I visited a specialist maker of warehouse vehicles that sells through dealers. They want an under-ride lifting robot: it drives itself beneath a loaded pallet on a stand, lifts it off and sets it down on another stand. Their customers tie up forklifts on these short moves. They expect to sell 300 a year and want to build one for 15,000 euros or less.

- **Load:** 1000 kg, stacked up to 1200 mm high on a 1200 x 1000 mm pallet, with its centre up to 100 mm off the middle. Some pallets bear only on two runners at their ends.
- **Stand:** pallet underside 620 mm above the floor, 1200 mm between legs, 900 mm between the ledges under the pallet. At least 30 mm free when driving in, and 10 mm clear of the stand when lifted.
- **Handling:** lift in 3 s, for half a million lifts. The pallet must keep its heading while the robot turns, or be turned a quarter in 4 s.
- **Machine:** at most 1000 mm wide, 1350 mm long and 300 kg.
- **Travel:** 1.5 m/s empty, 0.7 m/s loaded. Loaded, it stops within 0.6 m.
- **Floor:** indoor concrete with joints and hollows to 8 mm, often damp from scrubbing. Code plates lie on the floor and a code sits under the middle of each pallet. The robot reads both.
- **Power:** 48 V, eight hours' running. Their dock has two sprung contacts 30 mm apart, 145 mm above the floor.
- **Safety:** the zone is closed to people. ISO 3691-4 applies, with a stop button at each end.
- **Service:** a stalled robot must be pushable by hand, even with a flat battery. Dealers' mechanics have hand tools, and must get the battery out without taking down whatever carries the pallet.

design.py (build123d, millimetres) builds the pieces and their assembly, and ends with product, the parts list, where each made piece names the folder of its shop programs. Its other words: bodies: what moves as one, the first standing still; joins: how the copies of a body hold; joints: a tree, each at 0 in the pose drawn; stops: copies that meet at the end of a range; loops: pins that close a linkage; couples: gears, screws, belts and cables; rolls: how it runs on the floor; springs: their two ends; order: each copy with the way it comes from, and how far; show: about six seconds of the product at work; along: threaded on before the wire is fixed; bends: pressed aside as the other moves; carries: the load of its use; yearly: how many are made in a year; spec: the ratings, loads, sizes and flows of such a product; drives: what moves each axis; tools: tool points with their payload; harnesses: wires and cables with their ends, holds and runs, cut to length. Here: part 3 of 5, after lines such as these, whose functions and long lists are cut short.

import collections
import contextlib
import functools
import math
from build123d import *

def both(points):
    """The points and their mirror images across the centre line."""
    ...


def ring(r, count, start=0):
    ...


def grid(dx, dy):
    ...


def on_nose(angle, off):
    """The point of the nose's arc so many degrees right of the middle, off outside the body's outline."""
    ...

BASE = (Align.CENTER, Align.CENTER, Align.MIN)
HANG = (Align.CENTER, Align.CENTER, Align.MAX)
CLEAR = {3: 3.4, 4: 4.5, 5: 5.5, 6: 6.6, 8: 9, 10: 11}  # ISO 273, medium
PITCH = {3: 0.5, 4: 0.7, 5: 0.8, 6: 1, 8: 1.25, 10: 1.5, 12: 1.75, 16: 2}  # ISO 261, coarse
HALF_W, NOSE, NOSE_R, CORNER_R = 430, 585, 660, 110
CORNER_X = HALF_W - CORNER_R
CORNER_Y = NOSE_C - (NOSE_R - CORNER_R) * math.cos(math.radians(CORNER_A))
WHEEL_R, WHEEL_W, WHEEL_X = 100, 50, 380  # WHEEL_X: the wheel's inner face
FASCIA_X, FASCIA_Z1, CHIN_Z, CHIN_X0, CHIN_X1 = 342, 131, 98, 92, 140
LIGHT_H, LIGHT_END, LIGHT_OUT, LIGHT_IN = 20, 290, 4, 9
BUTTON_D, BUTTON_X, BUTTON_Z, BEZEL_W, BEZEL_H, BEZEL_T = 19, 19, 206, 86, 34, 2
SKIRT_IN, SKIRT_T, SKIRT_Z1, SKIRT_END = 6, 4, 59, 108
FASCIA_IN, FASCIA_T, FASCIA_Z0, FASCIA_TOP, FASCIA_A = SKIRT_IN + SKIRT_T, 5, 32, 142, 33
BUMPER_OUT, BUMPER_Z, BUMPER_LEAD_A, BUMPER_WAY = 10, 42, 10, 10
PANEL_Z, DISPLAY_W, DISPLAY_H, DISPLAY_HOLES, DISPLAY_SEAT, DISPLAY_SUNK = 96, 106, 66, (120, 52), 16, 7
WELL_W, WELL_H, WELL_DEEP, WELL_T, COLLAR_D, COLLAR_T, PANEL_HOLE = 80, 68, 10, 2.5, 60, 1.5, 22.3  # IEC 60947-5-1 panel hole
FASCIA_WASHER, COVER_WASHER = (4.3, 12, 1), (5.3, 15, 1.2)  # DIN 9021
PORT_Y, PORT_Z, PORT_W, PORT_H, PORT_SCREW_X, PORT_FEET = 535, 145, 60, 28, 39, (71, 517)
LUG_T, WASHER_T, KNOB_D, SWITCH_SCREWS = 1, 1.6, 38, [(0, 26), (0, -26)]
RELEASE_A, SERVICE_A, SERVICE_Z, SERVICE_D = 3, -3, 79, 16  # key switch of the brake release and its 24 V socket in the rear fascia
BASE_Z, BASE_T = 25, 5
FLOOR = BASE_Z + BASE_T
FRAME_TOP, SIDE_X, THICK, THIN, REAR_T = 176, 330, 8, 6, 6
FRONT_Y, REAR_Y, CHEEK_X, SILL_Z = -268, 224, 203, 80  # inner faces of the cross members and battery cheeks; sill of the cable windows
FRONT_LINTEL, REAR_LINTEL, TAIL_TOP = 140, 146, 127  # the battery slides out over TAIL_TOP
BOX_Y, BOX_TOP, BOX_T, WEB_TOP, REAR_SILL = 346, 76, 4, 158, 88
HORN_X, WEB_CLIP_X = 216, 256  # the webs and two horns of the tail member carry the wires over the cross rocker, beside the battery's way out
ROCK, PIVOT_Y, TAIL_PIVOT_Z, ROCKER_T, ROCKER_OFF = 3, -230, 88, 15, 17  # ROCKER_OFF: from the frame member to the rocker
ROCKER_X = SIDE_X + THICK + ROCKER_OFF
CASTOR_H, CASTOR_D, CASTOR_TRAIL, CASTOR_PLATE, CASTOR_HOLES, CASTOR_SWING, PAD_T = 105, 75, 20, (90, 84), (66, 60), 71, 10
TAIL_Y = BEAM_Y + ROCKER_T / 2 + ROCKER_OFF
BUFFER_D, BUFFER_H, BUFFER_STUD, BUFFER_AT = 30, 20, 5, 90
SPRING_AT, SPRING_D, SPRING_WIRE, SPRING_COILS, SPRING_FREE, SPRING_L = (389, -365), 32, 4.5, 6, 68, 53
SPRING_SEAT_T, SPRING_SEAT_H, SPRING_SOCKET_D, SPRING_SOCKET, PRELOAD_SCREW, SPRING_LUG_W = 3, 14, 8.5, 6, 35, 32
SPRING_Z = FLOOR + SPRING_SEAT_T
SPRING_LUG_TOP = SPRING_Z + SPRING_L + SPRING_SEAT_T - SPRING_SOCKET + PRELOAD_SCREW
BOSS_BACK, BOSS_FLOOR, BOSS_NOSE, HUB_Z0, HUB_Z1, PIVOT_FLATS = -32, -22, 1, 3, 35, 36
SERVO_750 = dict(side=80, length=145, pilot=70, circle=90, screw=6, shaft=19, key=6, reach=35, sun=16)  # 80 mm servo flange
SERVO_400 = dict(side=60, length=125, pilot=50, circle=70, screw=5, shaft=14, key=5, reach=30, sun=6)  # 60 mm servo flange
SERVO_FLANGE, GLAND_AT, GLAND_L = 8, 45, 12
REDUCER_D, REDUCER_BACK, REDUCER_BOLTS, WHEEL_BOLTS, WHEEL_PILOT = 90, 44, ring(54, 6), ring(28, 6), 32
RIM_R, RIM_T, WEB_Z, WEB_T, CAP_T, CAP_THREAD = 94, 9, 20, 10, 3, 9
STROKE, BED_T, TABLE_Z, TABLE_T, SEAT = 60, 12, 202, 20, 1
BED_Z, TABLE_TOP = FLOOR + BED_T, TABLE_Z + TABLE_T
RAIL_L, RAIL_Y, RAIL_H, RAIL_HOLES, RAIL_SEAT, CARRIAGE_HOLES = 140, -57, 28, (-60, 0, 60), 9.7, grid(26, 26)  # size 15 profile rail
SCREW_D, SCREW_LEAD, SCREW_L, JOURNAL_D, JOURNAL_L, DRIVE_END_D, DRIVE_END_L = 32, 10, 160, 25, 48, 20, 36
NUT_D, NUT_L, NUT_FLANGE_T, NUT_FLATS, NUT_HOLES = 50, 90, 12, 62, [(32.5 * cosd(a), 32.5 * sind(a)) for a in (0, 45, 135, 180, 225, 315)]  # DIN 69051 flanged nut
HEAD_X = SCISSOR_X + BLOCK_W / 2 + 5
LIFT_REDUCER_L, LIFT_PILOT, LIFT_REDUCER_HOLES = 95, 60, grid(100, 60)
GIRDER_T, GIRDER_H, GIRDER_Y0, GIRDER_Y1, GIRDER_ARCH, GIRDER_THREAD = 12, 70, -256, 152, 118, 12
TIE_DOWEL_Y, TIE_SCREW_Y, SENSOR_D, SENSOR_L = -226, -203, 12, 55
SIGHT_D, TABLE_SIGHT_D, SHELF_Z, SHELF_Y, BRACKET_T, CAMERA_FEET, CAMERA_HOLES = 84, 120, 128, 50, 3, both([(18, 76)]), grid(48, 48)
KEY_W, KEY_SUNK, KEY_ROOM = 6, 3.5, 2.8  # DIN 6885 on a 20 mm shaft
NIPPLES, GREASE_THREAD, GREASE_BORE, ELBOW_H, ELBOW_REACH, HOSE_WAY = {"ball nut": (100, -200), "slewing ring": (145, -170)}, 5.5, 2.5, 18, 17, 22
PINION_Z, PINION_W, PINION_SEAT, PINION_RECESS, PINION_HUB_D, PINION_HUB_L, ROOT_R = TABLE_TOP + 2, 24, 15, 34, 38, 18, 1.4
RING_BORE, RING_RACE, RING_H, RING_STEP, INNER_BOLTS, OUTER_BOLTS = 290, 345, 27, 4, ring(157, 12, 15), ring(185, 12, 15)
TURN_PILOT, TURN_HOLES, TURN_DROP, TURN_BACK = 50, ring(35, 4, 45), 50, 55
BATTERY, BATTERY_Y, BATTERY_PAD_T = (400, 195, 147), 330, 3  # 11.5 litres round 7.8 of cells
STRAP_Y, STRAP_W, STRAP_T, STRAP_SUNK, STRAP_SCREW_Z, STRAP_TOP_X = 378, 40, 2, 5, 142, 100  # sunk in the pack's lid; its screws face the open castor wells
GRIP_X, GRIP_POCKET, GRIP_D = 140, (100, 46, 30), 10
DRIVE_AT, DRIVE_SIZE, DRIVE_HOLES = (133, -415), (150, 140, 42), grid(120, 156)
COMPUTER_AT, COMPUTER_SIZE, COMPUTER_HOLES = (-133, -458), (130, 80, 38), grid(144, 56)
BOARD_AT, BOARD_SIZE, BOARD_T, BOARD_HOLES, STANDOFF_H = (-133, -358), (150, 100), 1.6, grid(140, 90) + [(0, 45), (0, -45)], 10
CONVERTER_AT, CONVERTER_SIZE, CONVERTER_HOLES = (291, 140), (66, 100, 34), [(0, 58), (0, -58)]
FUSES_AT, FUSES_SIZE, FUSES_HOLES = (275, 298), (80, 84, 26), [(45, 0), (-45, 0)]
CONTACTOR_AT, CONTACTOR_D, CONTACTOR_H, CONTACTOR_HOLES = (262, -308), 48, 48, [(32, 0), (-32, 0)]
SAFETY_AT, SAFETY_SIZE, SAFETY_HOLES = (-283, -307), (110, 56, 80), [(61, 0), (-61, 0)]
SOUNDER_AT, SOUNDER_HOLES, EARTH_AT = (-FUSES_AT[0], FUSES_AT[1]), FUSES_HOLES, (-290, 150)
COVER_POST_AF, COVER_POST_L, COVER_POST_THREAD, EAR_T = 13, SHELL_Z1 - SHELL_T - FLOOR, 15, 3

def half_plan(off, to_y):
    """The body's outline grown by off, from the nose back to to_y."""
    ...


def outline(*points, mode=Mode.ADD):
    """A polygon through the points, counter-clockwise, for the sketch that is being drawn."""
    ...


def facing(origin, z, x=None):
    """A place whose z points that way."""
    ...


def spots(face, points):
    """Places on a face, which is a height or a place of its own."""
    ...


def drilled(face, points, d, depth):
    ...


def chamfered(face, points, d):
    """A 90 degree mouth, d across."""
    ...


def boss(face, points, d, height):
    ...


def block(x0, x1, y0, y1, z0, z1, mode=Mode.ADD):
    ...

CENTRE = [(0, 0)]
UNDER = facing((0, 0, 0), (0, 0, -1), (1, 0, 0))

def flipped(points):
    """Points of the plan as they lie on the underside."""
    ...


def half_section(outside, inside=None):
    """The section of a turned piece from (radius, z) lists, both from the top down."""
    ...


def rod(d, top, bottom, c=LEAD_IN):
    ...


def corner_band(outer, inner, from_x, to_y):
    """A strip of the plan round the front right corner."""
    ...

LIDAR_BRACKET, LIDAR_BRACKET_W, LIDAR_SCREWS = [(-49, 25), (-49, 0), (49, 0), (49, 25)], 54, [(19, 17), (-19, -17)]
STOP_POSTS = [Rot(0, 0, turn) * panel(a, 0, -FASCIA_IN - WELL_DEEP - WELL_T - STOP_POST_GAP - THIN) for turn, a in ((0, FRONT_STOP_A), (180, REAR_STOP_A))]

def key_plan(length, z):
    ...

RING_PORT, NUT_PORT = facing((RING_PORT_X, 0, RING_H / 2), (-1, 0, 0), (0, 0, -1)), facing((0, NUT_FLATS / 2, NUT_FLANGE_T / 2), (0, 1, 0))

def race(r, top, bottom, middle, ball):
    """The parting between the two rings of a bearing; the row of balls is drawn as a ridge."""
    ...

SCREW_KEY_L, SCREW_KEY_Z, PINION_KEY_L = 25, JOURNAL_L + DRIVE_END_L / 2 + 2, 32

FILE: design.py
def make_ball_screw():
    """The shoulder lies on z = 0, the thread below it."""
    end = JOURNAL_L + DRIVE_END_L
    with BuildPart() as screw:
        revolve(half_section([(DRIVE_END_D / 2 - 1, end), (DRIVE_END_D / 2, end - 1), (DRIVE_END_D / 2, JOURNAL_L), (JOURNAL_D / 2 - 1, JOURNAL_L), (JOURNAL_D / 2, JOURNAL_L - 1), (JOURNAL_D / 2, 0), *rod(SCREW_D, 0, -SCREW_L)]), Axis.Z)
        extrude(key_plan(SCREW_KEY_L, SCREW_KEY_Z), KEY_W, mode=Mode.SUBTRACT)
    return screw.part


def make_ball_nut():
    with BuildPart() as nut:
        with BuildSketch():
            Circle(40)
            Rectangle(80, NUT_FLATS, mode=Mode.INTERSECT)
        extrude(amount=NUT_FLANGE_T)
        Cylinder(NUT_D / 2 - 0.02, NUT_L - NUT_FLANGE_T, align=HANG)
        Hole(SCREW_D / 2)
        drilled(NUT_FLANGE_T, NUT_HOLES, CLEAR[8], NUT_FLANGE_T)
        drilled(NUT_PORT, CENTRE, 6, 8)
        drilled(NUT_PORT, CENTRE, GREASE_BORE, NUT_FLATS / 2)
    return nut.part


# ---------------------------------------------------------------- bought: castors, motors and reducers

CASTOR_RACE = CASTOR_H - 18


def make_castor_plate():
    with BuildPart() as plate:
        with BuildSketch(Plane.XY.offset(CASTOR_H)):
            RectangleRounded(*CASTOR_PLATE, 10)
        extrude(amount=-6)
        revolve(half_section(race(22, CASTOR_H - 6, CASTOR_RACE, CASTOR_RACE + 6, 3)), Axis.Z)
        drilled(CASTOR_H, grid(*CASTOR_HOLES), CLEAR[8], 6)
    return plate.part


def make_castor_fork():
    with BuildPart() as fork:
        boss(CASTOR_RACE - 8, CENTRE, 64, 19)
        with BuildSketch(Plane.YZ):
            outline((-26, CASTOR_RACE - 8), (30, CASTOR_RACE - 8), (CASTOR_TRAIL + 14, CASTOR_D / 2), (CASTOR_TRAIL - 11, CASTOR_D / 2 - 8))
            with Locations((CASTOR_TRAIL, CASTOR_D / 2)):
                Circle(14.5)
        extrude(amount=5.8, both=True)
        revolve(half_section(race(22.05, CASTOR_H - 6, CASTOR_RACE - 0.5, CASTOR_RACE + 6, 3)), Axis.Z, mode=Mode.SUBTRACT)
        drilled(facing((8, CASTOR_TRAIL, CASTOR_D / 2), (1, 0, 0)), CENTRE, 15.1, 16)
    return fork.part


def make_castor_wheels():
    half = [(10, 34), (10, 31), (28, 31), (30, 34), *rod(CASTOR_D, 34, 6, 2), (7.5, 6)]
    with BuildPart() as wheels:
        revolve(half_section(half + [(r, -z) for r, z in half[::-1]]), Axis.Z)
    return wheels.part


def rotor_outline(side, length, shaft, reach, play=0, **_):
    """Shaft, magnets, brake disc and encoder disc."""
    r, out = shaft / 2 + play, [(shaft / 2 + play - 1, reach), (shaft / 2 + play, reach - 1)]
    for d, top, bottom in ((0.5, 0.13, 0.58), (0.7, 0.72, 0.75), (0.5, 0.9, 0.92)):
        out += [(r, play - top * length), (d * side / 2 + play, play - top * length), (d * side / 2 + play, -play - bottom * length), (r, -play - bottom * length)]
    return out[:-1]


def make_servo_rotor(size):
    with BuildPart() as rotor:
        revolve(half_section(rotor_outline(**size)), Axis.Z)
        block(0, size["shaft"] / 2 + 0.4 * size["key"], -size["key"] / 2, size["key"] / 2, 8, size["reach"] - 2)
    return rotor.part


def make_servo(size, gland):
    """The flange's face lies on z = 0; gland: where the cable leaves."""
    side, length, holes = size["side"], size["length"], ring(size["circle"] / 2, 4, 45)
    with BuildPart() as motor:
        with BuildSketch():
            RectangleRounded(side, side, 5)
        extrude(amount=-length)
        with BuildSketch(Plane.XY.offset(-SERVO_FLANGE)):
            with Locations(*grid(side, side)):
                RectangleRounded(*[side - 2 * holes[0][0] + 2 * size["screw"] + 2] * 2, 6)
        extrude(amount=-length, mode=Mode.SUBTRACT)
        boss(0, CENTRE, size["pilot"] - 0.04, 3)
        boss(gland, CENTRE, 18, GLAND_L)
        drilled(0, holes, CLEAR[size["screw"]], SERVO_FLANGE)
        revolve(half_section(rotor_outline(**size, play=0.05)), Axis.Z, mode=Mode.SUBTRACT)
    return motor.part


SIDE_GLAND = facing((SERVO_750["side"] / 2, 0, -GLAND_AT), (1, 0, 0))
END_GLAND = facing((0, 0, -SERVO_400["length"]), (0, 0, -1))


def input_outline(size, play=0):
    """A reducer's keyed hub, its bearing and its sun gear, from the motor's face inward."""
    r, end = size["shaft"] / 2 + 6 + play, size["reach"] + 3
    return [(6 + play, end + size["sun"] + 20 * play), (6 + play, end + play), *race(r, end + play, 3 if play else 5, 20, 3)]


def make_reducer_input(size):
    with BuildPart() as hub:
        revolve(half_section(input_outline(size)), Axis.Z)
        drilled(size["reach"] + 1, CENTRE, size["shaft"], size["reach"])
        block(0, size["shaft"] / 2 + 0.5 * size["key"], -size["key"] / 2, size["key"] / 2, 0, size["reach"], Mode.SUBTRACT)
    return hub.part


def motor_seat(place, size):
    """Pilot, threads and room for the input, where a servo sits on a reducer."""
    drilled(place * UNDER, CENTRE, size["pilot"], 4)
    drilled(place * UNDER, ring(size["circle"] / 2, 4, 45), size["screw"], 15)
    add(place * revolve(half_section(input_outline(size, 0.05)), Axis.Z, mode=Mode.PRIVATE), mode=Mode.SUBTRACT)

WHEEL_SEAT, WHEEL_FACE = Pos(0, 0, -REDUCER_BACK), WHEEL_X + WEB_Z - ROCKER_X


def make_wheel_reducer():
    """Its flange seats on the rocker at z = 0."""
    with BuildPart() as case:
        with BuildSketch(WHEEL_SEAT):
            RectangleRounded(SERVO_750["side"], SERVO_750["side"], 5)
        extrude(amount=22)
        revolve(half_section([*rod(REDUCER_D - 0.04, WHEEL_FACE - 7, -22, 1)[:2], (REDUCER_D / 2 - 0.02, 0), *rod(124, 0, -10), (REDUCER_D / 2, -10), (REDUCER_D / 2, -22)]), Axis.Z)
        revolve(half_section(race(34.05, WHEEL_FACE, 0.5, 20, 4)), Axis.Z, mode=Mode.SUBTRACT)
        motor_seat(WHEEL_SEAT, SERVO_750)
        drilled(0, REDUCER_BOLTS, 8, 10)
    return case.part


def make_wheel_reducer_output():
    with BuildPart() as carrier:
        revolve(half_section([*rod(WHEEL_PILOT - 0.04, WHEEL_FACE + 6, 0, 1)[:2], (WHEEL_PILOT / 2 - 0.02, WHEEL_FACE), (38, WHEEL_FACE), (38, WHEEL_FACE - 6), *race(34, WHEEL_FACE - 6, 1, 20, 4)]), Axis.Z)
        drilled(WHEEL_FACE, WHEEL_BOLTS, 8, 18)
        drilled(10.5, CENTRE, 12.4, 10)  # room for the sun gear
    return carrier.part


LIFT_SEAT = Pos(0, 0, -LIFT_REDUCER_L) * Rot(0, 0, -90)


def make_lift_reducer():
    with BuildPart() as case:
        with BuildSketch(LIFT_SEAT):
            RectangleRounded(SERVO_750["side"], SERVO_750["side"], 5)
        extrude(amount=20)
        with BuildSketch():
            RectangleRounded(118, 90, 8)
        extrude(amount=-SERVO_FLANGE)
        Cylinder(39, LIFT_REDUCER_L, align=HANG)
        boss(0, CENTRE, LIFT_PILOT - 0.04, 3)
        revolve(half_section(race(22.05, 3, 44.5 - LIFT_REDUCER_L, -25, 8)), Axis.Z, mode=Mode.SUBTRACT)
        motor_seat(LIFT_SEAT, SERVO_750)
        drilled(0, LIFT_REDUCER_HOLES, CLEAR[6], SERVO_FLANGE)
    return case.part


def make_lift_reducer_output():
    with BuildPart() as carrier:
        revolve(half_section(race(22, 2, 45 - LIFT_REDUCER_L, -25, 8)), Axis.Z)
        drilled(2, CENTRE, DRIVE_END_D, DRIVE_END_L)
        drilled(54.5 - LIFT_REDUCER_L, CENTRE, 12.4, 10)  # room for the sun gear
        block(0, DRIVE_END_D / 2 + KEY_ROOM, -KEY_W / 2, KEY_W / 2, 2 - DRIVE_END_L, 2, Mode.SUBTRACT)
    return carrier.part


TURN_SEAT = facing((-TURN_BACK, 0, -TURN_DROP), (1, 0, 0))
TURN_SHAFT_END = PINION_Z - TABLE_Z + PINION_SEAT - 0.4


def make_turn_reducer():
    with BuildPart() as case:
        with BuildSketch():
            RectangleRounded(62, 62, 4)
        extrude(amount=-TURN_DROP - 31)
        with BuildSketch(TURN_SEAT):
            RectangleRounded(SERVO_400["side"], SERVO_400["side"], 5)
        extrude(amount=30)
        boss(0, CENTRE, TURN_PILOT - 0.04, 3)
        revolve(half_section(race(15.05, 3, -TURN_DROP - 20.5, -14, 8)), Axis.Z, mode=Mode.SUBTRACT)
        motor_seat(TURN_SEAT, SERVO_400)
        drilled(0, TURN_HOLES, 5, 13)
    return case.part


def make_turn_reducer_output():
    shoulder = PINION_Z - PINION_HUB_L - TABLE_Z
    with BuildPart() as shaft:
        revolve(half_section([*rod(DRIVE_END_D - 0.02, TURN_SHAFT_END, 0)[:2], (DRIVE_END_D / 2 - 0.01, shoulder), *race(15, shoulder, -TURN_DROP - 20, -14, 8)]), Axis.Z)
        extrude(key_plan(2 * PINION_KEY_L, TURN_SHAFT_END), KEY_W, mode=Mode.SUBTRACT)
        drilled(TURN_SHAFT_END, CENTRE, 8, 19)
    return shaft.part


# ---------------------------------------------------------------- bought: electrics


SOCKET_H = 4
BATTERY_SOCKETS = {"output": facing((BATTERY[0] / 2, -72, 112), (1, 0, 0), (0, -1, 0)), "CAN": facing((-BATTERY[0] / 2, -57, 106), (-1, 0, 0)), "charge": facing((0, BATTERY[1] / 2, 110), (0, 1, 0))}
STRAP_SEAT = Pos(0, STRAP_Y - BATTERY_Y, BATTERY[2] - STRAP_SUNK)


def make_battery():
    with BuildPart() as pack:
        Box(*BATTERY, align=BASE)
        fillet(pack.edges().filter_by(Axis.Z), 6)
        with Locations(STRAP_SEAT):
            Box(BATTERY[0], STRAP_W + 1, STRAP_SUNK, align=BASE, mode=Mode.SUBTRACT)
        drilled(STRAP_SEAT, both([(STRAP_TOP_X, 0)]), 5, 10)
        with Locations(*BATTERY_SOCKETS.values()):
            Box(38, 18, SOCKET_H, align=BASE)
        with Locations(*spots(BATTERY[2], both([(GRIP_X, 0)]))):
            Box(*GRIP_POCKET, align=HANG, mode=Mode.SUBTRACT)
            with Locations((0, 0, -GRIP_D / 2 - 0.5)):
                Cylinder(GRIP_D / 2, GRIP_POCKET[0], rotation=(0, 90, 0))  # sunk handles
    return pack.part


def cased_unit(size, holes):
    """A case on a base plate that carries the fixing holes."""
    with BuildPart() as case:
        with BuildSketch():
            RectangleRounded(size[0], size[1], 4)
        extrude(amount=size[2])
        with BuildSketch():
            RectangleRounded(*(max(size[k], 2 * holes[0][k] + 12) for k in (0, 1)), 4)
        extrude(amount=EAR_T)
        drilled(EAR_T, holes, CLEAR[4], EAR_T)
    return case.part


MOTOR_SOCKETS, ENCODER_AHEAD = {"lift": (-60, 15), "left wheel": (-30, 15), "turn": (0, 15), "right wheel": (60, 15)}, 20
SUPPLY_STUDS, CONTROL_SOCKET, SPEED_SOCKET = {"plus": (58, 58), "minus": (32, 58)}, (-60, 58), (-60, 38)


def make_servo_drive():
    with BuildPart() as drive:
        add(cased_unit(DRIVE_SIZE, DRIVE_HOLES))
        with BuildSketch(Plane.XY.offset(DRIVE_SIZE[2])):
            with Locations(*MOTOR_SOCKETS.values()):
                Rectangle(16, 16)
                with Locations((0, -ENCODER_AHEAD)):
                    Rectangle(16, 10)
            with Locations(CONTROL_SOCKET):
                Rectangle(24, 13)
            with Locations(SPEED_SOCKET):
                Rectangle(16, 12)
        extrude(amount=SOCKET_H)
        studs(DRIVE_SIZE[2], SUPPLY_STUDS.values())
        with Locations((0, -47, DRIVE_SIZE[2])):
            with GridLocations(8, 0, 17, 1):
                Box(4, 46, 24, mode=Mode.SUBTRACT)  # cooling fins
    return drive.part


COMPUTER_SOCKETS = {"lidar": (-42, -18), "depth camera": (14, -18), "floor camera": (-8, 18), "load camera": (-32, 18), "link": (20, 18)}


def make_computer():
    with BuildPart() as computer:
        add(cased_unit(COMPUTER_SIZE, COMPUTER_HOLES))
        with BuildSketch(Plane.XY.offset(COMPUTER_SIZE[2])):
            with Locations(*COMPUTER_SOCKETS.values()):
                Rectangle(18, 10)
        extrude(amount=SOCKET_H)
        boss(COMPUTER_SIZE[2], [(-57, 30), (-14, -32)], 9, 45)  # aerials
    return computer.part


CONVERTER_SOCKET = (0, -35)


def make_converter():
    with BuildPart() as converter:
        add(cased_unit(CONVERTER_SIZE, CONVERTER_HOLES))
        with Locations((0, 15, CONVERTER_SIZE[2])):
            with GridLocations(8, 0, 7, 1):
                Box(4, 70, 12, mode=Mode.SUBTRACT)
        with Locations((*CONVERTER_SOCKET, CONVERTER_SIZE[2])):
            Box(14, 14, SOCKET_H, align=BASE)
    return converter.part


# The 50 A fuse lies between battery and main, the 7.5 A fuse between switched and logic; bars join switched to drive, and the three minus studs.
FUSE_ROWS, FUSE_PITCH = {30: ("switched", "main", "battery", "battery minus"), -30: ("drive", "logic", "logic minus", "drive minus")}, 19
FUSE_STUDS = {name: ((k - 1.5) * FUSE_PITCH, y) for y, row in FUSE_ROWS.items() for k, name in enumerate(row)}
FUSE_BOX, FUSE_BOX_AT, BARRIER, COVER_CATCH = (22, 36, 68), (-51, 24), (2, 18, 18), 0.4  # both fuses plug into a lidded box beside the studs, where no cable passes


def studs(face, points):
    """M5 terminal studs on their seats."""
    boss(face, points, 12, SOCKET_H)
    boss(face, points, 5, SOCKET_H + 8)


def make_fuse_block():
    with BuildPart() as fuses:
        add(cased_unit(FUSES_SIZE, FUSES_HOLES))
        studs(FUSES_SIZE[2], FUSE_STUDS.values())
        with Locations(*[(0, y, FUSES_SIZE[2]) for y in FUSE_ROWS]):
            with GridLocations(FUSE_PITCH, 0, 5, 1):
                Box(BARRIER[0], BARRIER[1] - 2 * COVER_CATCH, BARRIER[2], align=BASE)
                with Locations((0, 0, BARRIER[2])):
                    Box(*BARRIER[:2], 2, align=HANG)  # the cover clips over this head
        with Locations(FUSE_BOX_AT):
            Box(FUSE_BOX[0] + 1, *FUSE_BOX[1:], align=BASE)
            with Locations((0, 0, FUSE_BOX[2])):
                Box(FUSE_BOX[0] - 2, FUSE_BOX[1] - 3, 8, align=BASE)  # lid
    return fuses.part


def make_stud_cover():
    with BuildPart() as cover:
        with BuildSketch(Plane.YZ):
            side = [(BARRIER[1] / 2 + y, z) for y, z in ((0, 0), (0, -2), (-COVER_CATCH, -2), (0.5, -3.5), (1.2, -3.5), (1.2, 1.2))]
            outline(*side, *[(-y, z) for y, z in side[::-1]])
        extrude(amount=2 * FUSE_PITCH + BARRIER[0] / 2, both=True)
        with Locations(*both([(BARRIER[0] / 2 + 0.6, 0)])):
            Box(1, 10, 2, align=HANG)  # straddle the middle barrier
    return cover.part


CONTACTOR_STUDS = {"in": (13, 0), "out": (-13, 0)}


def make_contactor():
    with BuildPart() as contactor:
        Cylinder(CONTACTOR_D / 2, CONTACTOR_H, align=BASE)
        with BuildSketch():
            SlotOverall(78, 16)
        extrude(amount=EAR_T)
        drilled(EAR_T, CONTACTOR_HOLES, CLEAR[4], EAR_T)
        studs(CONTACTOR_H, CONTACTOR_STUDS.values())
    return contactor.part


SAFETY_SOCKETS = {"stops": (0, 13), "speed": (40, -15), "scanner": (8, -15)}


def make_safety_controller():
    with BuildPart() as controller:
        add(cased_unit(SAFETY_SIZE, SAFETY_HOLES))
        for at, width in zip(SAFETY_SOCKETS.values(), (46, 16, 20)):
            with Locations((*at, SAFETY_SIZE[2])):
                Box(width, 12, SOCKET_H, align=BASE)
    return controller.part


def make_sounder():
    with BuildPart() as sounder:
        revolve(half_section([(8, 22), (28, 34), (32, 34), (32, 0)]), Axis.Z)
        with BuildSketch():
            SlotOverall(2 * SOUNDER_HOLES[0][0] + 14, 16)
        extrude(amount=EAR_T)
        drilled(EAR_T, SOUNDER_HOLES, CLEAR[4], EAR_T)
    return sounder.part


EMERGENCY_STOP_D = 22  # threaded body in the hole
EMERGENCY_STOP_COLLAR = 29.5  # collar diameter
EMERGENCY_STOP_COLLAR_H = 11  # collar height
EMERGENCY_STOP_HEAD = 30  # mushroom head diameter
EMERGENCY_STOP_HEAD_H = 19  # head height
EMERGENCY_STOP_RISE = 39  # head's top above the panel, without a key
EMERGENCY_STOP_TRAVEL = 5  # travel to the latch
EMERGENCY_STOP_KEY_D = 0  # lock barrel in the head, 0 for twist release
EMERGENCY_STOP_PANEL = 2  # panel thickness that it is drawn for
EMERGENCY_STOP_MAX_PANEL = 5  # thickest panel
EMERGENCY_STOP_NUT = 29  # fixing ring diameter
EMERGENCY_STOP_NUT_H = 6  # fixing ring height
EMERGENCY_STOP_DEEP = 47  # depth behind the panel's front, without solder tabs
EMERGENCY_STOP_BLOCK_W = 10  # width of one contact block
EMERGENCY_STOP_BLOCK_L = 38  # length of the contact blocks
EMERGENCY_STOP_BLOCKS = 2  # contact blocks side by side
EMERGENCY_STOP_SCREW = 5.5  # head of a terminal screw, turned from behind (0: solder tabs)
EMERGENCY_STOP_TERM_W = 0  # solder tab's width (0: screw terminals)
EMERGENCY_STOP_TERM_T = 0  # solder tab's thickness
EMERGENCY_STOP_TERM_L = 0  # solder tab's length


def make_emergency_stop_body():
    with BuildPart() as body:
        Cylinder(EMERGENCY_STOP_COLLAR / 2, EMERGENCY_STOP_COLLAR_H, align=(Align.CENTER, Align.CENTER, Align.MIN))
        fillet(body.edges().group_by(Axis.Z)[-1], 1.2)
        Cylinder(EMERGENCY_STOP_D / 2, EMERGENCY_STOP_MAX_PANEL + EMERGENCY_STOP_NUT_H + 2, rotation=(180, 0, 0), align=(Align.CENTER, Align.CENTER, Align.MIN))
        with Locations((0, 0, EMERGENCY_STOP_COLLAR_H)):
            Cylinder(0.41 * EMERGENCY_STOP_D + 0.15, 2 * EMERGENCY_STOP_TRAVEL + 2, mode=Mode.SUBTRACT)  # the head's stem slides here
    return body.part


def make_emergency_stop_head():
    with BuildPart() as head:
        with Locations((0, 0, EMERGENCY_STOP_RISE - EMERGENCY_STOP_HEAD_H / 2)):
            Cylinder(EMERGENCY_STOP_HEAD / 2, EMERGENCY_STOP_HEAD_H)
        fillet(head.edges().group_by(Axis.Z)[-1], 0.5 * EMERGENCY_STOP_HEAD_H)
        fillet(head.edges().group_by(Axis.Z)[0], 1.5)
        with Locations((0, 0, EMERGENCY_STOP_COLLAR_H - 0.8)):
            Cylinder(0.41 * EMERGENCY_STOP_D, EMERGENCY_STOP_RISE - EMERGENCY_STOP_COLLAR_H - 2, align=(Align.CENTER, Align.CENTER, Align.MIN))
        if EMERGENCY_STOP_KEY_D:
            with Locations((0, 0, EMERGENCY_STOP_RISE - 1)):
                Cylinder(EMERGENCY_STOP_KEY_D / 2, 5, align=(Align.CENTER, Align.CENTER, Align.MIN))
            with Locations((0, 0, EMERGENCY_STOP_RISE + 4)):
                Box(2, 0.55 * EMERGENCY_STOP_KEY_D, 6, mode=Mode.SUBTRACT)  # keyway
        else:
            with BuildSketch(Plane.XY.offset(EMERGENCY_STOP_RISE)):  # arrows that show the way to turn
                for a in (0, 120, 240):
                    SlotArc(CenterArc((0, 0), 0.19 * EMERGENCY_STOP_HEAD, a, 60), 0.035 * EMERGENCY_STOP_HEAD)
                    with Locations(Location((0.19 * EMERGENCY_STOP_HEAD * math.cos(math.radians(a)), 0.19 * EMERGENCY_STOP_HEAD * math.sin(math.radians(a)), 0), (0, 0, a + 30))):
                        RegularPolygon(0.07 * EMERGENCY_STOP_HEAD, 3)
            extrude(amount=-0.7, mode=Mode.SUBTRACT)
    return head.part


def make_emergency_stop_nut():
    with BuildPart() as nut:
        with Locations((0, 0, -EMERGENCY_STOP_PANEL - EMERGENCY_STOP_NUT_H / 2)):
            Cylinder(EMERGENCY_STOP_NUT / 2, EMERGENCY_STOP_NUT_H)
            with PolarLocations(EMERGENCY_STOP_NUT / 2, 12):
                Cylinder(0.05 * EMERGENCY_STOP_NUT, EMERGENCY_STOP_NUT_H, mode=Mode.SUBTRACT)
            Cylinder(EMERGENCY_STOP_D / 2, EMERGENCY_STOP_NUT_H, mode=Mode.SUBTRACT)
    return nut.part


def make_emergency_stop_contacts():
    top = -EMERGENCY_STOP_MAX_PANEL - EMERGENCY_STOP_NUT_H - 2
    with BuildPart() as contacts:
        with Locations((0, 0, top - 3)):
            Box(EMERGENCY_STOP_COLLAR, EMERGENCY_STOP_COLLAR, 6)  # coupling on the body's end
        fillet(contacts.edges().filter_by(Axis.Z), 2)
        with Locations((0, 0, (top - 6 - EMERGENCY_STOP_DEEP) / 2)):
            with GridLocations(EMERGENCY_STOP_BLOCK_W, 0, EMERGENCY_STOP_BLOCKS, 1):
                Box(EMERGENCY_STOP_BLOCK_W - 0.3, EMERGENCY_STOP_BLOCK_L, EMERGENCY_STOP_DEEP + top - 6)
        if EMERGENCY_STOP_SCREW:
            with GridLocations(EMERGENCY_STOP_BLOCK_W, EMERGENCY_STOP_BLOCK_L, EMERGENCY_STOP_BLOCKS, 2):
                with Locations((0, 0, 8 - EMERGENCY_STOP_DEEP)):
                    Box(4.5, 12, 4.5, mode=Mode.SUBTRACT)  # the wire goes in at the block's end
            with GridLocations(EMERGENCY_STOP_BLOCK_W, EMERGENCY_STOP_BLOCK_L - 10, EMERGENCY_STOP_BLOCKS, 2):
                with Locations((0, 0, -EMERGENCY_STOP_DEEP)):
                    Cylinder(EMERGENCY_STOP_SCREW / 2 + 0.5, 6, mode=Mode.SUBTRACT)
                with Locations((0, 0, 2.2 - EMERGENCY_STOP_DEEP)):
                    Cylinder(EMERGENCY_STOP_SCREW / 2, 2.4)  # terminal screw, sunk
                with Locations((0, 0, 1 - EMERGENCY_STOP_DEEP)):
                    Box(EMERGENCY_STOP_SCREW, 1, 1.6, mode=Mode.SUBTRACT)
        else:
            with Locations((0, 0, -EMERGENCY_STOP_DEEP - EMERGENCY_STOP_TERM_L / 2)):
                with GridLocations(EMERGENCY_STOP_BLOCK_W, EMERGENCY_STOP_BLOCK_L - 1.6 * EMERGENCY_STOP_TERM_W, EMERGENCY_STOP_BLOCKS, 2):
                    Box(EMERGENCY_STOP_TERM_W, EMERGENCY_STOP_TERM_T, EMERGENCY_STOP_TERM_L)
    return contacts.part


SWITCH_DEEP, SWITCH_STUDS = 36, {"in": (-8, 22), "out": (-14, 0)}


def make_main_switch():
    """The outside of the fascia lies on z = 0."""
    with BuildPart() as switch:
        block(-22, 22, -32, 32, -SWITCH_DEEP, -FASCIA_T - 1)
        fillet(switch.edges().filter_by(Axis.Z), 5)
        boss(-FASCIA_T - 1, SWITCH_SCREWS, 10, 1)
        drilled(-FASCIA_T, SWITCH_SCREWS, 4, 10)
        revolve(half_section(race(5.05, 0, -20.05, -12, 3)), Axis.Z, mode=Mode.SUBTRACT)
        studs(Pos(0, 0, -SWITCH_DEEP) * UNDER, flipped(SWITCH_STUDS.values()))
    return switch.part


def make_main_switch_knob():
    with BuildPart() as knob:
        revolve(half_section([(KNOB_D / 2 - 2, 6), (KNOB_D / 2, 4), (KNOB_D / 2, -FASCIA_T), *race(5, -FASCIA_T, -20, -12, 3)]), Axis.Z)
        with BuildSketch(Plane.XY.offset(6)):
            SlotOverall(KNOB_D - 5, 9, rotation=90)
        extrude(amount=12)
    return knob.part


BUTTON_DEEP = 22


def make_push_button():
    with BuildPart() as button:
        revolve(half_section([(7, 2), (7, 1), (8, 1), (8, 2), (10, 2), (11.5, 0.5), (11.5, 0), (BUTTON_D / 2, 0), (BUTTON_D / 2, -BUTTON_DEEP)]), Axis.Z)
    return button.part


KEY_SWITCH_DEEP = 30


def make_key_switch():
    with BuildPart() as switch:
        revolve(half_section([(6, 3), (6, 2), (6.5, 2), (6.5, 3), (10, 3), (11.5, 1.5), (11.5, 0), (BUTTON_D / 2, 0), (BUTTON_D / 2, -KEY_SWITCH_DEEP)]), Axis.Z)
        block(-1, 1, -3.5, 3.5, -15, 3, Mode.SUBTRACT)  # keyway
    return switch.part


SERVICE_DEEP = 16


def make_service_socket():
    with BuildPart() as socket:
        revolve(half_section([(4.2, 2), (4.2, 10), (6, 10), (6, 3), (10, 3), (10, 0), (SERVICE_D / 2, 0), (SERVICE_D / 2, -SERVICE_DEEP)]), Axis.Z)  # M12, IEC 61076-2-101
    return socket.part


DISPLAY_SOCKET, DEPTH_SOCKET = Pos(32, 0, -DISPLAY_SEAT - 8) * UNDER, facing((-PORT_W / 2 - 3, 0, -17), (-1, 0, 0))


def make_display():
    with BuildPart() as display:
        with BuildSketch(Plane.XY.offset(-DISPLAY_SUNK)):
            RectangleRounded(DISPLAY_W, DISPLAY_H, 2)
        extrude(amount=DISPLAY_SUNK - DISPLAY_SEAT - 8)
        with BuildSketch(Plane.XY.offset(-DISPLAY_SEAT)):
            RectangleRounded(DISPLAY_HOLES[0] + 10, DISPLAY_H, 3)
        extrude(amount=-EAR_T)
        with Locations(DISPLAY_SOCKET):
            Box(15, 8, SOCKET_H, align=BASE)
        drilled(-DISPLAY_SEAT, grid(*DISPLAY_HOLES), CLEAR[3], EAR_T)
    return display.part


def make_depth_camera():
    with BuildPart() as camera:
        with BuildSketch():
            RectangleRounded(PORT_W + 6, PORT_H + 4, 4)
        extrude(amount=-24)
        with BuildSketch():
            SlotOverall(2 * PORT_SCREW_X + 12, 14)
        extrude(amount=-EAR_T)
        drilled(0, both([(PORT_SCREW_X, 0)]), CLEAR[3], EAR_T)
        boss(0, both([(15, 5)]), 12, 5)
        chamfered(5, both([(15, 5)]), 9)
    return camera.part


CAMERA_LEAD = facing((0, 28, 22), (0, 1, 0))


def make_code_camera():
    with BuildPart() as camera:
        with BuildSketch():
            RectangleRounded(58, 58, 5)
        extrude(amount=EAR_T)
        revolve(half_section([(7, 34), (9, 38), (21, 38), (22, 36), (22, EAR_T)]), Axis.Z)  # lens in its ring light
        boss(CAMERA_LEAD * Pos(0, 0, -8), CENTRE, 8, 8)
        drilled(EAR_T, CAMERA_HOLES, CLEAR[4], EAR_T)
    return camera.part


def make_lidar():
    with BuildPart() as lidar:
        with BuildSketch():
            RectangleRounded(56, 52, 6)
        extrude(amount=22)
        revolve(half_section([(20, 52), (23, 50), (23.5, 45), (22.5, 45), (24, 26), (25, 26), (25, 22)]), Axis.Z)
        drilled(UNDER, flipped(LIDAR_SCREWS), 3, 9)
    return lidar.part


BUMPER_LEAD = facing((*on_nose(-BUMPER_LEAD_A, -FASCIA_IN), BUMPER_Z), (0, 1, 0)) * Pos(0, 0, FASCIA_T + 3)


def make_bumper():
    h = SKIRT_Z1 - BUMPER_Z
    with BuildPart() as bumper:
        with BuildSketch(Plane((HALF_W, -LIGHT_END, BUMPER_Z), x_dir=(1, 0, 0), z_dir=(0, -1, 0))) as profile:
            outline((-SKIRT_IN, -h), (BUMPER_OUT, -h), (BUMPER_OUT, h), (-SKIRT_IN, h))
            chamfer(profile.vertices().group_by(Axis.X)[-1], 5)
            with Locations((BUMPER_OUT, 5), (BUMPER_OUT, -5)):
                Rectangle(1.6, 1.6, rotation=45, mode=Mode.SUBTRACT)
        sweep(path=Wire((Pos(0, 0, BUMPER_Z) * half_plan(0, -LIGHT_END)).edges().sort_by(Axis.Y)[:-1]))
        boss(BUMPER_LEAD * Pos(0, 0, -15), CENTRE, 6, 15)
    return bumper.part


STRIP_X, STRIP_T, STRIP_SOCKET_A = FASCIA_X + 20, 2, 62  # the socket lies round the corner, outboard of the rocker
STRIP_SOCKET = Pos(CORNER_X, CORNER_Y) * Rot(0, 0, STRIP_SOCKET_A) * facing((0, LIGHT_IN + STRIP_T - CORNER_R, LIGHT_H / 2), (0, 1, 0))


def make_light_strip():
    with BuildPart() as strip:
        extrude(Pos(0, 0, 4) * corner_band(-LIGHT_IN, -LIGHT_IN - STRIP_T, STRIP_X, -LIGHT_END - 6), LIGHT_H - 8, dir=(0, 0, 1))
        with Locations(STRIP_SOCKET * Pos(0, 0, -1)):
            Box(9, 7, SOCKET_H + 1, align=BASE)
    return strip.part


def make_antistatic_strap():
    with BuildPart() as strap:
        with BuildSketch(Plane.YZ):
            outline((-10, 0), (12, 0), (50, 2 - BASE_Z), (62, 2 - BASE_Z), (62, 0.2 - BASE_Z), (48, 0.2 - BASE_Z), (11, -EAR_T), (-10, -EAR_T))
        extrude(amount=10, both=True)
        drilled(0, CENTRE, CLEAR[5], EAR_T)
    return strap.part


MOUNT_H = 5


def make_tie_mount():
    with BuildPart() as mount:
        Box(16, 16, 1.5, align=BASE)
        Box(8, 12, MOUNT_H, align=BASE)
        block(-4, 4, -2.6, 2.6, 1.5, 3.5, Mode.SUBTRACT)
    return mount.part


def make_edge_clip(edge):
    with BuildPart() as clip:
        block(-5, 5, -edge / 2 - 3, edge / 2 + 3, -10, MOUNT_H)
        block(-5, 5, -edge / 2, edge / 2, -10, 0, Mode.SUBTRACT)
        for x, y in ((5, 2.6), (2.6, edge)):
            block(-x, x, -y, y, 1.5, 3.5, Mode.SUBTRACT)
    return clip.part


# ---------------------------------------------------------------- parts list

S235, S355, DC01, C45, CRMO = "mild steel S235", "structural steel S355", "steel DC01", "steel C45", "alloy steel 42CrMo4"  # 42CrMo4 is bought quenched and tempered
CASE_STEEL, AL6061, AL5052 = "case-hardening steel 16MnCr5", "aluminium 6061-T6", "aluminium 5052-H32"
WHITE, GREY, BLACK, FRAME_GREY = "#f1f1f1 paint", "#4b4a52 paint", "#26262a paint", "#35363a paint"

MADE = {
    (S235, FRAME_GREY): ["Base plate", "Side member", "Front member", "Rear member", "Battery cheek", "Tail member", "Tail shelf", "Tail web", "Splash wall", "Lidar stand", "Skirt rail", "Stop post", "Pivot boss", "Rocker hub", "Rear pad",
                         "Pad gusset", "Spring lug"],
    (S355, FRAME_GREY): ["Side rocker", "Cross rocker", "Front pad", "Stop lug"],
    (S355, "zinc steel"): ["Lift bed", "Lift girder", "Bearing retainer"],
    (S235, BLACK): ["Drum", "Foot flange", "Head flange", "Gusset"],
    (DC01, BLACK): ["Guard band"],
    (DC01, "zinc steel"): ["Port bracket", "Camera bracket", "Battery strap", "Home flag"],
    (C45, "blackened steel"): ["Pivot block", "Slide block", "Pivot lug", "Slide lug", "Pusher", "Lidar post"],
    (CRMO, "blackened steel"): ["Scissor link", "Twin link", "Pivot pin", "Fork pin", "Cross pin", "Anchor pin", "Stop washer", "Guide post"],
    (C45, "zinc steel"): ["Post foot", "Spring seat"],
    ("spring steel", BLACK): ["Traction spring"],
    (CASE_STEEL, "blackened steel"): ["Pinion"],
    ("cast iron", BLACK): ["Wheel hub"],
    ("TPU", "#8a6f45 plastic"): ["Tread"],  # polyurethane of 92 Shore A, moulded onto the keyed and primed rim
    ("rubber NBR", "black rubber"): ["Load mat", "Battery pad"],
    (AL6061, BLACK): ["Lift plate", "Turntable disc", "Button bezel"],
    (AL6061, "#e4e5e7 paint"): ["Load plate"],
    (AL6061, "aluminium"): ["Cross head", "Guide sleeve", "Cover post", "Port stay", "Heat plate"],
    (AL5052, BLACK): ["Wheel cap", "Lidar bracket"],
    ("copper", "silver"): ["Charge contact"],
    ("acetal (POM)", "black plastic"): ["Charge block"],
    ("acrylic", "#35e07a plastic"): ["Light lens"],
    ("acrylic", "clear"): ["Sight pane"],
    ("ABS", WHITE): ["Shell"],
    ("ABS", GREY): ["Front deck", "Rear deck", "Front fascia", "Rear fascia", "Niche back"],
    ("ABS", "black plastic"): ["Port hood", "Stop well", "Display frame", "Pinion guard"],
    ("FR4", "green"): ["Control board"],
}
PIECES = {name: {"folder": name.lower().replace(" ", "_"), "material": material, "finish": finish} for (material, finish), names in MADE.items() for name in names}


def threads(face, points, d, depth, male=False, pitch=None):
    return [{"male": male, "d": d, "pitch": pitch or PITCH[d], "from": tuple(at.position), "to": tuple((at * Pos(0, 0, -depth)).position)} for at in spots(face, points)]


def seat_threads(place, size):
    return threads(place * UNDER, ring(size["circle"] / 2, 4, 45), size["screw"], 15)


def bought(sold_as, *parts):
    """parts: (name, material, finish, grams) and, if it has any, its threads."""
    for name, material, finish, grams, *tapped in parts:
        PIECES[name] = {"bought": sold_as, "material": material, "finish": finish, "grams": grams, **({"threads": tapped[0]} if tapped else {})}


STEEL, RACE_STEEL, ALLOY, BLACK_ALLOY, PLASTIC, BRONZE = ("steel", "bright steel"), ("bearing steel", "ground steel"), ("aluminium", "aluminium"), ("aluminium", BLACK), ("pa6", "black plastic"), ("bronze", "bronze")
for piece, standard in {"Pivot nut": "ISO7040 M16", "Pivot washer": "ISO7089 M16", "Contact washer": "ISO7089 M6", "Camera nut": "ISO10511 M4", "Sensor nut": "ISO4035 M12x1", "Tie dowel": "ISO2338 16x30", "Dowel": "ISO2338 8x16"}.items():
    PIECES[piece] = {"bought": standard}
bought("flanged composite bush 30 x 34 x 16, flange 42", ("Pivot bush", *BRONZE, 30))
bought("wrapped composite bush 16 x 18 x 15", ("Link bush", *BRONZE, 6))
bought("wrapped composite bush 16 x 18 x 10", ("Twin bush", *BRONZE, 4))
bought("wrapped composite bush 25 x 28 x 25", ("Post bush", *BRONZE, 23))
bought("shaft circlip DIN 471 16 x 1, groove 15.2 x 1.1", ("Circlip", "spring steel", "blackened steel", 0.7))
PIECES["Circlip"]["flexible"] = True
bought("shim ring DIN 988 16 x 22 x 1", ("Link shim", *STEEL, 1.4))
bought("large washer DIN 9021 4.3 x 12 x 1", ("Fascia washer", "steel", "blackened steel", 0.8))
bought("large washer DIN 9021 5.3 x 15 x 1.2", ("Cover washer", "steel", "blackened steel", 1.4))
bought("parallel key DIN 6885 A 6 x 6 x 25", ("Screw key", *STEEL, 7))
bought("parallel key DIN 6885 AB 6 x 6 x 32", ("Pinion key", *STEEL, 9))
bought("male-female hexagon standoff M3 x 10 + 4.5, brass", ("Standoff", "brass", "brass", 2, threads(0, CENTRE, 3, 4.5, True) + threads(STANDOFF_H, CENTRE, 3, 7)))
bought("polyurethane stop buffer 30 x 20, 90 Shore A, 1.4 kN a mm, stud M6 x 5", ("Buffer", "polyurethane rubber", "black rubber", 26, threads(0, CENTRE, 6, BUFFER_STUD, True)))
bought("grease nipple DIN 71412 C, M6, 90 degrees", ("Grease nipple", "steel", "blackened steel", 8, threads(0, CENTRE, 6, GREASE_THREAD, True)))
bought("swivel push-in elbow for grease, M6 to 4 mm hose, 150 bar", ("Hose elbow", "brass", "nickel", 18, threads(0, CENTRE, 6, GREASE_THREAD, True)))
bought("angular contact ball bearing 7305 B, 25 x 62 x 17, sealed", ("Thrust bearing inner ring", *RACE_STEEL, 100), ("Thrust bearing outer ring", *RACE_STEEL, 130))
bought("bearing lock nut M25 x 1.5, self-locking", ("Bearing nut", *STEEL, 55, threads(12, CENTRE, JOURNAL_D, 12, pitch=1.5)))
bought("four-point ball slewing bearing 290 x 405 x 31, sealed, 133 outer teeth of module 3", ("Slewing inner ring", "bearing steel", "blackened steel", 5400, threads(RING_PORT, CENTRE, 6, 8)),
       ("Slewing gear ring", "bearing steel", "blackened steel", 6200, threads(RING_H + RING_STEP, OUTER_BOLTS, 8, 18)))
bought("profile rail and carriage 15, standard, 140 long, 11.4 kN, with oil reservoirs in its end caps for 10000 km", ("Rail", *RACE_STEEL, 200), ("Carriage", *RACE_STEEL, 180, threads(RAIL_H, CARRIAGE_HOLES, 4, 5)))
bought("ball screw and nut 32 x 10, four circuits, thread 160 long, 47 kN, static 120 kN", ("Ball screw", *RACE_STEEL, 1160, threads(0, CENTRE, SCREW_D, SCREW_L, True, SCREW_LEAD) + threads(JOURNAL_L, CENTRE, JOURNAL_D, 16, True, 1.5)),
       ("Ball nut", *RACE_STEEL, 900, threads(NUT_FLANGE_T, CENTRE, SCREW_D, NUT_L, pitch=SCREW_LEAD) + threads(NUT_PORT, CENTRE, 6, 8)))
bought("twin-wheel swivel castor 75 x 28, polyurethane, plate 90 x 84, 400 kg", ("Castor plate", "steel", "zinc steel", 480), ("Castor fork", "steel", "zinc steel", 620), ("Castor wheels", "polyurethane on steel", "#8a6f45 plastic", 860))
bought("servo motor 48 V 750 W, 2.39 N m, 3000 rpm rated and 3600 at most, flange 80, with 24 V spring brake of 2.4 N m and SIL 2 absolute encoder", ("Servo 750", *BLACK_ALLOY, 2400), ("Servo 750 rotor", *STEEL, 900))
bought("servo motor 48 V 400 W, 1.27 N m, 3000 rpm, flange 60, with 24 V spring brake and absolute encoder", ("Servo 400", *BLACK_ALLOY, 1250), ("Servo 400 rotor", *STEEL, 450))
bought("planetary wheel reducer 90, 20:1, flange output, 5 kN radial, sealed", ("Wheel reducer", *STEEL, 2300, threads(0, REDUCER_BOLTS, 8, 10) + seat_threads(WHEEL_SEAT, SERVO_750)),
       ("Wheel reducer output", *STEEL, 1200, threads(WHEEL_FACE, WHEEL_BOLTS, 8, 18)), ("Wheel reducer input", *STEEL, 130))
bought("planetary reducer 80, 25:1, keyed hollow output 20, sealed", ("Lift reducer", *ALLOY, 1600, seat_threads(LIFT_SEAT, SERVO_750)), ("Lift reducer output", *STEEL, 600), ("Lift reducer input", *STEEL, 130))
bought("right-angle planetary reducer 62, 30:1, keyed shaft 20, sealed", ("Turn reducer", *ALLOY, 1200, threads(0, TURN_HOLES, 5, 13) + seat_threads(TURN_SEAT, SERVO_400)),
       ("Turn reducer output", *STEEL, 580, threads(TURN_SHAFT_END, CENTRE, 8, 19)), ("Turn reducer input", *STEEL, 90))
bought("lithium iron phosphate battery pack 48 V 40 Ah, 15 prismatic cells, with two handles, protection board, thermistors, shunt, terminated CAN and a fused, switched charge port", ("Battery", "steel", "#1f4f8f paint", 20000, threads(STRAP_SEAT, both([(STRAP_TOP_X, 0)]), 5, 10)))
bought("four-channel servo drive 48 V, 20 A a channel, 60 A peak, with inrush limiter, brake chopper and resistor, ramped quick-stop input, two-channel safe torque off, brake outputs, release input, looped-through wheel encoders and terminated CAN", ("Servo drive", *ALLOY, 1300))
bought("safety controller 24 V 6 W, PL e category 4, with speed, direction and ramp monitor for two encoders, inputs for stop buttons, 8k2 edges, key switch, lift switches, scanner, watchdog and contactor feedback, "
       "four field-select outputs and delayed 2 A outputs", ("Safety controller", "pa6", "yellow plastic", 450))
bought("navigation computer 24 V 25 W, with inertial unit and two-aerial radio", ("Computer", *BLACK_ALLOY, 550))
bought("DC converter 48 V to 24 V 150 W", ("Converter", *ALLOY, 350))
bought("fuse block 58 V with plug-in fuses 50 A and 7.5 A, a minus bar, barriers between its studs and two clip-on stud covers", ("Fuse block", *PLASTIC, 270), ("Stud cover", *PLASTIC, 5))
bought("DC contactor 48 V 100 A, coil 24 V 6 W with suppressor, with mirror contact", ("Contactor", *PLASTIC, 200))
bought("warning speaker 24 V 3 W", ("Speaker", *PLASTIC, 110))
bought("emergency stop button 22 mm, 30 mm head, twist release, 2 NC", ("Emergency stop body", *PLASTIC, 14, threads(-0.5, CENTRE, EMERGENCY_STOP_D, 12.5, True, 1.5)), ("Emergency stop head", "pa6", "red plastic", 9),
       ("Emergency stop nut", *PLASTIC, 4, threads(-EMERGENCY_STOP_PANEL, CENTRE, EMERGENCY_STOP_D, EMERGENCY_STOP_NUT_H, pitch=1.5)), ("Emergency stop contacts", "pa6", "grey plastic", 28))
bought("emergency stop collar 60 x 22.3, yellow", ("Stop collar", "pa6", "yellow plastic", 4))
bought("battery main switch 48 V 100 A, rotary, with detents", ("Main switch", *PLASTIC, 140, threads(-FASCIA_T, SWITCH_SCREWS, 4, 10)), ("Main switch knob", "pa6", "red plastic", 16))
bought("panel push button 19 mm, momentary, flush, short body", ("Push button", "stainless steel", "stainless steel", 18, threads(0, CENTRE, BUTTON_D, 16, True, 1)), ("Push button nut", "brass", "nickel", 4, threads(3, CENTRE, BUTTON_D, 3, pitch=1)))
bought("panel key switch 19 mm, two closing contacts, 24 V, key free only when off", ("Release switch", "stainless steel", "stainless steel", 35, threads(0, CENTRE, BUTTON_D, 16, True, 1)), ("Release switch nut", "brass", "nickel", 4, threads(3, CENTRE, BUTTON_D, 3, pitch=1)))
bought("panel socket M12, 4 poles, 4 A, fixing thread M16 x 1.5", ("Service socket", "brass", "nickel", 20, threads(0, CENTRE, SERVICE_D, SERVICE_DEEP, True, 1.5)), ("Service socket nut", "brass", "nickel", 3, threads(3, CENTRE, SERVICE_D, 3, pitch=1.5)))
bought("serial touch display 4.3 inch, 5 V 1.5 W", ("Display", "pc", "#a4b0d4 plastic", 130))
bought("depth camera, USB, 5 V 2.5 W", ("Depth camera", *BLACK_ALLOY, 75))
bought("code reading camera with ring light, USB, 5 V 2 W", ("Code camera", *BLACK_ALLOY, 110))

bought("obstacle laser scanner 56 x 52 x 52, 24 V 3 W, 16 field sets chosen by four inputs, two field outputs, range 25 m, USB data", ("Lidar", "pc", "black plastic", 160, threads(UNDER, flipped(LIDAR_SCREWS), 3, 9)))
bought("inductive proximity switch M12 x 55, 24 V, 4 mm", ("Proximity switch", "brass", "nickel", 28, threads(SENSOR_L, CENTRE, SENSOR_D, SENSOR_L, True, 1)))
bought("pressure-sensitive bumper edge 34 x 16, self-adhesive, 8k2, 1190 long, with a two-pole socket", ("Bumper", "rubber", "#9a9ca8 plastic", 480))
bought("flexible LED strip 24 V 2 W, green, self-adhesive, 200 long", ("Light strip", "silicone", "white plastic", 7))
bought("antistatic strap 20 x 80, conductive rubber", ("Antistatic strap", "rubber", "black rubber", 6))
bought("self-adhesive cable tie mount 16 x 16", ("Tie mount", *PLASTIC, 1))
bought("edge clip for cable ties, 6 mm edge", ("Edge clip", *PLASTIC, 1.5))
bought("edge clip for cable ties, 8 mm edge", ("Wide edge clip", *PLASTIC, 1.7))


# ---------------------------------------------------------------- where each copy goes, in the order of assembly

UP, DOWN, AHEAD, BEHIND, LEFT, RIGHT = (0, 0, 1), (0, 0, -1), (0, -1, 0), (0, 1, 0), (-1, 0, 0), (1, 0, 0)
SIDES, ENDS, OVER = {"right": 1, "left": -1}, {"front": Location(), "rear": Rot(0, 0, 180)}, Rot(0, 180, 0)
PLACES, BODIES, JOINS, STEPS, JOINTS, LOOPS, COUPLES, STOPS, DRIVES, ROLLERS = collections.defaultdict(list), {"frame": []}, [], [[]], [], [], [], [], [], []
SPRINGS, BENDS = [], []
SCREW_KINDS = {"Cap screw": "ISO4762 M", "Button screw": "ISO7380 M", "Countersunk screw": "ISO10642 M", "Tapping screw": "TAPPING "}  # all that go into metal take medium threadlocker


def axis_of(place, way=1):
    return tuple(round(v, 6) + 0.0 for v in Plane(place).z_dir * way)


def point(place, *at):
    return tuple(round(v, 4) + 0.0 for v in (place * Pos(*at)).position)


def copy_of(piece, place, body):
    PLACES[piece].append(place)
    BODIES.setdefault(body, []).append(f"{piece}-{len(PLACES[piece])}")
    return BODIES[body][-1]


def put(piece, place, way=UP, travel=250, body="frame", **joins):
    """One step: a copy, or a list of them, comes in from that way and is joined as the keywords say."""
    names = [copy_of(piece, at, body) for at in (place if isinstance(place, list) else [place])]
    STEPS[-1].append({"put": names, "from": way, "travel": travel} if STEPS[-1] else {"put": names})
    JOINS.extend([name, other, how] for name in names for how, others in joins.items() for other in (others if isinstance(others, list) else [others]))
    return list(names) if isinstance(place, list) else names[0]


def put_unit(parts, way, travel):
    """One step for the parts of a bought unit: (piece, place, body) each."""
    names = [copy_of(*part) for part in parts]
    STEPS[-1].append({"put": names, "from": way, "travel": travel} if STEPS[-1] else {"put": names})
    return names


def screws(kind, m, length, face, points=CENTRE, body="frame"):
    piece, places = f"{kind} {'M' * (m in PITCH)}{m}x{length}", spots(face, points)
    PIECES.setdefault(piece, {"bought": f"{SCREW_KINDS[kind]}{m}x{length}", "finish": "zinc steel" if kind == "Cap screw" else "blackened steel"})
    return put(piece, places, axis_of(places[0]), length + 6, body)


def cover_screws(length, z, points):
    put("Cover washer", spots(z, points), UP, 20)
    screws("Button screw", 5, length, z + COVER_WASHER[2], points)


def comes_by(*moves):
    """The last step's way in has corners: its moves, from its place outward."""
    STEPS[-1][-1] = {"put": STEPS[-1][-1]["put"], "path": list(moves)}


@contextlib.contextmanager
def built_aside(name, way, travel):
    STEPS.append([])
    yield
    steps = STEPS.pop()
    STEPS[-1] += [{"group": name, "steps": steps}, {"put": ["@" + name], "from": way, "travel": travel}]


def joint(name, kind, on, moves, at, axis, **words):
    JOINTS.append({"name": name, "type": kind, "on": on, "moves": moves, "at": at, "axis": axis, **words})


def handed(s, x, y, z, t):
    """The place of a flat piece t thick on the right side, or turned over on the left."""
    return Pos(x, y, z) if s > 0 else Pos(-x, y, z + t) * OVER


def fit_castor(name, x, y, rocker, crosswise=False):
    at, holes = Pos(x, y, 0), grid(*CASTOR_HOLES[::-1 if crosswise else 1])
    wheels = put_unit([("Castor plate", at * Rot(0, 0, 90 * crosswise), rocker), ("Castor fork", at, name), ("Castor wheels", facing((x, y + CASTOR_TRAIL, CASTOR_D / 2), (1, 0, 0)), name + " wheels")], DOWN, 60)[2]
    for s in SIDES.values():
        screws("Button screw", 8, 16, at * Pos(0, 0, CASTOR_H - 6) * UNDER, [p for p in holes if s * p[0] > 0], rocker)
        comes_by((0, 0, -18), (s * 13, 0, 0), (0, 0, -120))
    joint(name, "hinge", rocker, name, (x, y, CASTOR_RACE), UP)
    joint(name + " wheels", "hinge", name, name + " wheels", (x, y + CASTOR_TRAIL, CASTOR_D / 2), (1, 0, 0))
    ROLLERS.append([name + " wheels", wheels])


def fit_pivot_bushes(pivot, hub, rocker):
    for place in (pivot * Pos(0, 0, HUB_Z1), pivot * Pos(0, 0, HUB_Z0) * UNDER):
        put("Pivot bush", place, axis_of(place), 30, rocker, press=hub)


def fit_pivot_pin(pivot, rocker, plate, axis, stops):
    put("Pivot pin", pivot, axis_of(pivot), 110)
    put("Pivot washer", pivot * Pos(0, 0, BOSS_BACK) * UNDER, axis_of(pivot, -1), 35)
    put("Pivot nut", pivot * Pos(0, 0, BOSS_BACK - 3) * UNDER, axis_of(pivot, -1), 35)
    joint(rocker, "hinge", "frame", rocker, point(pivot, 0, 0, ROCKER_OFF), axis, range=[-ROCK, ROCK], holds_by="load")  # an uneven floor moves it
    STOPS.extend({"joint": rocker, "at": at, "between": [plate, stop]} for at, stop in zip((ROCK, -ROCK), stops))


def fit_traction_spring(s, rocker):
    """Spring and seats slide under the lug at their free length; the screw, turned home, gives the preload."""
    x, y = s * SPRING_AT[0], SPRING_AT[1]
    with built_aside(rocker + " spring", UP, 0):
        put("Spring seat", Pos(x, y, FLOOR))
        spring = put("Traction spring", Pos(x, y, SPRING_Z), UP, 30)
        put("Spring seat", Pos(x, y, SPRING_Z + SPRING_L + SPRING_SEAT_T) * UNDER, UP, 30, rocker)
    comes_by((0, 45, 0), (0, 0, 200))
    screws("Button screw", 5, 20, Pos(x, y, BASE_Z) * UNDER)
    screws("Cap screw", 8, PRELOAD_SCREW, SPRING_LUG_TOP, [(x, y)], rocker)
    SPRINGS.append({"copy": spring, "from": ["frame", (x, y, SPRING_Z)], "to": [rocker, (x, y, SPRING_Z + SPRING_L)]})


def fit_servo(piece, size, seat, carrier, name, ratio, hub, output):
    """A servo on its reducer, whose hub is keyed to the shaft; name: the joint that the reducer's output turns with."""
    rotor = name + " rotor"
    motor = put_unit([(piece, seat, carrier), (piece + " rotor", seat, rotor)], axis_of(seat, -1), size["reach"] + 8)
    screws("Cap screw", size["screw"], 20, seat * Pos(0, 0, -SERVO_FLANGE) * UNDER, ring(size["circle"] / 2, 4, 45), carrier)
    joint(rotor, "hinge", carrier, rotor, point(seat, 0, 0, 0), axis_of(seat))
    COUPLES.append({"follows": rotor, "drive": name, "ratio": ratio, "between": [hub, output], "unit": True})
    return motor


def fit_pin(piece, grip, s, x, y, z, body, eye):
    """A link pin from outside, with its head at x, and its circlip from inside."""
    place = facing((s * x, y, z), (s, 0, 0))
    pin = put(piece, place, (s, 0, 0), grip + 8, body, press=eye)
    put("Circlip", place * Pos(0, 0, -grip - 1.05), (-s, 0, 0), 8, body, snap=pin)


def fit_sensor(tip, gap, wall, body="frame"):
    """A proximity switch that looks along z of tip, between two nuts on a wall that lies gap behind its face."""
    sensor = put("Proximity switch", tip * Pos(0, 0, -SENSOR_L), axis_of(tip, -1), gap + wall + 4, body)
    put("Sensor nut", tip * Pos(0, 0, -gap), axis_of(tip), gap + 2, body)
    put("Sensor nut", tip * Pos(0, 0, -gap - wall) * UNDER, axis_of(tip, -1), SENSOR_L - gap - wall + 2, body)
    return sensor


def fit_stop_button(place, fascia, name):
    put("Stop well", place, axis_of(place, -1), 30, glue=fascia)
    floor = place * Pos(0, 0, -WELL_DEEP)
    seat = floor * Pos(0, 0, COLLAR_T)
    put("Stop collar", floor, axis_of(place), 30)
    body, head = put_unit([("Emergency stop body", seat, "frame"), ("Emergency stop head", seat, name)], axis_of(place), 40)
    put("Emergency stop nut", floor * Pos(0, 0, EMERGENCY_STOP_PANEL - WELL_T), axis_of(place, -1), 30)
    put("Emergency stop contacts", seat, axis_of(place, -1), 30)
    joint(name, "slide", "frame", name, point(seat, 0, 0, 11), axis_of(place, -1), range=[0, EMERGENCY_STOP_TRAVEL], holds_by=[body, head])


FRONT_EDGE, REAR_EDGE, FRONT_FACE, LANE_Z, LOOM_Z = FRONT_Y - THIN / 2, REAR_Y + REAR_T / 2, FRONT_Y - THIN, 167, 72
LANE_Y, CORNER_TIE_Z, LAMP_TIE_Z = (50, -70, -190), 88, 76


def tie_on(piece, place, along, d, off, aside, **words):
    """A mount or clip, and the tie that holds a bundle d across to it. aside: the move from under what hangs over it."""
    name = put(piece, place, axis_of(place), off, **words)
    if aside:
        comes_by(axis_of(place, off), tuple(aside), (0, 0, 250))
    return {"tie": name, "at": point(place, 0, 0, MOUNT_H + d / 2 + 0.3), "along": along}


def mount(on, at, normal, along, d, aside=None, body="frame"):
    return tie_on("Tie mount", facing(at, normal, tuple(Vector(along).cross(Vector(normal)))), along, d, 8, aside, body=body, glue=on)


def clip(on, at, normal, along, d, piece="Edge clip", edge=RIGHT):
    return tie_on(piece, facing(at, normal, edge), along, d, 14, None if normal == BEHIND else (0, -20, 0), clamp=on)


def bridge(s, d):
    """Two clips that hold a bundle over the cross rocker."""
    return [clip(webs[s < 0], (s * WEB_CLIP_X, BOX_Y + THIN / 2, WEB_TOP), UP, BEHIND, d), clip(tail_member, (s * HORN_X, TAIL_Y + THICK / 2, WEB_TOP), UP, BEHIND, d, "Wide edge clip")]


def window_clip(x, d):
    return clip(front_member, (x, FRONT_EDGE, FRONT_LINTEL), DOWN, AHEAD, d)


def bed_mount(x, y, d, along=AHEAD):
    return mount(bed, (x, y, BED_Z), UP, along, d)


def girder_mount(s, y, z, d):
    return mount(f"Lift girder-{1 + (s < 0)}", (s * (HEAD_X + GIRDER_T), y, z), (s, 0, 0), AHEAD, d)


def post_mount(end, d):
    inside = Plane(STOP_POSTS[end] * Pos(0, FLOOR + 15))
    return mount(stop_posts[end], inside.origin, axis_of(inside.location, -1), tuple(inside.x_dir), d)
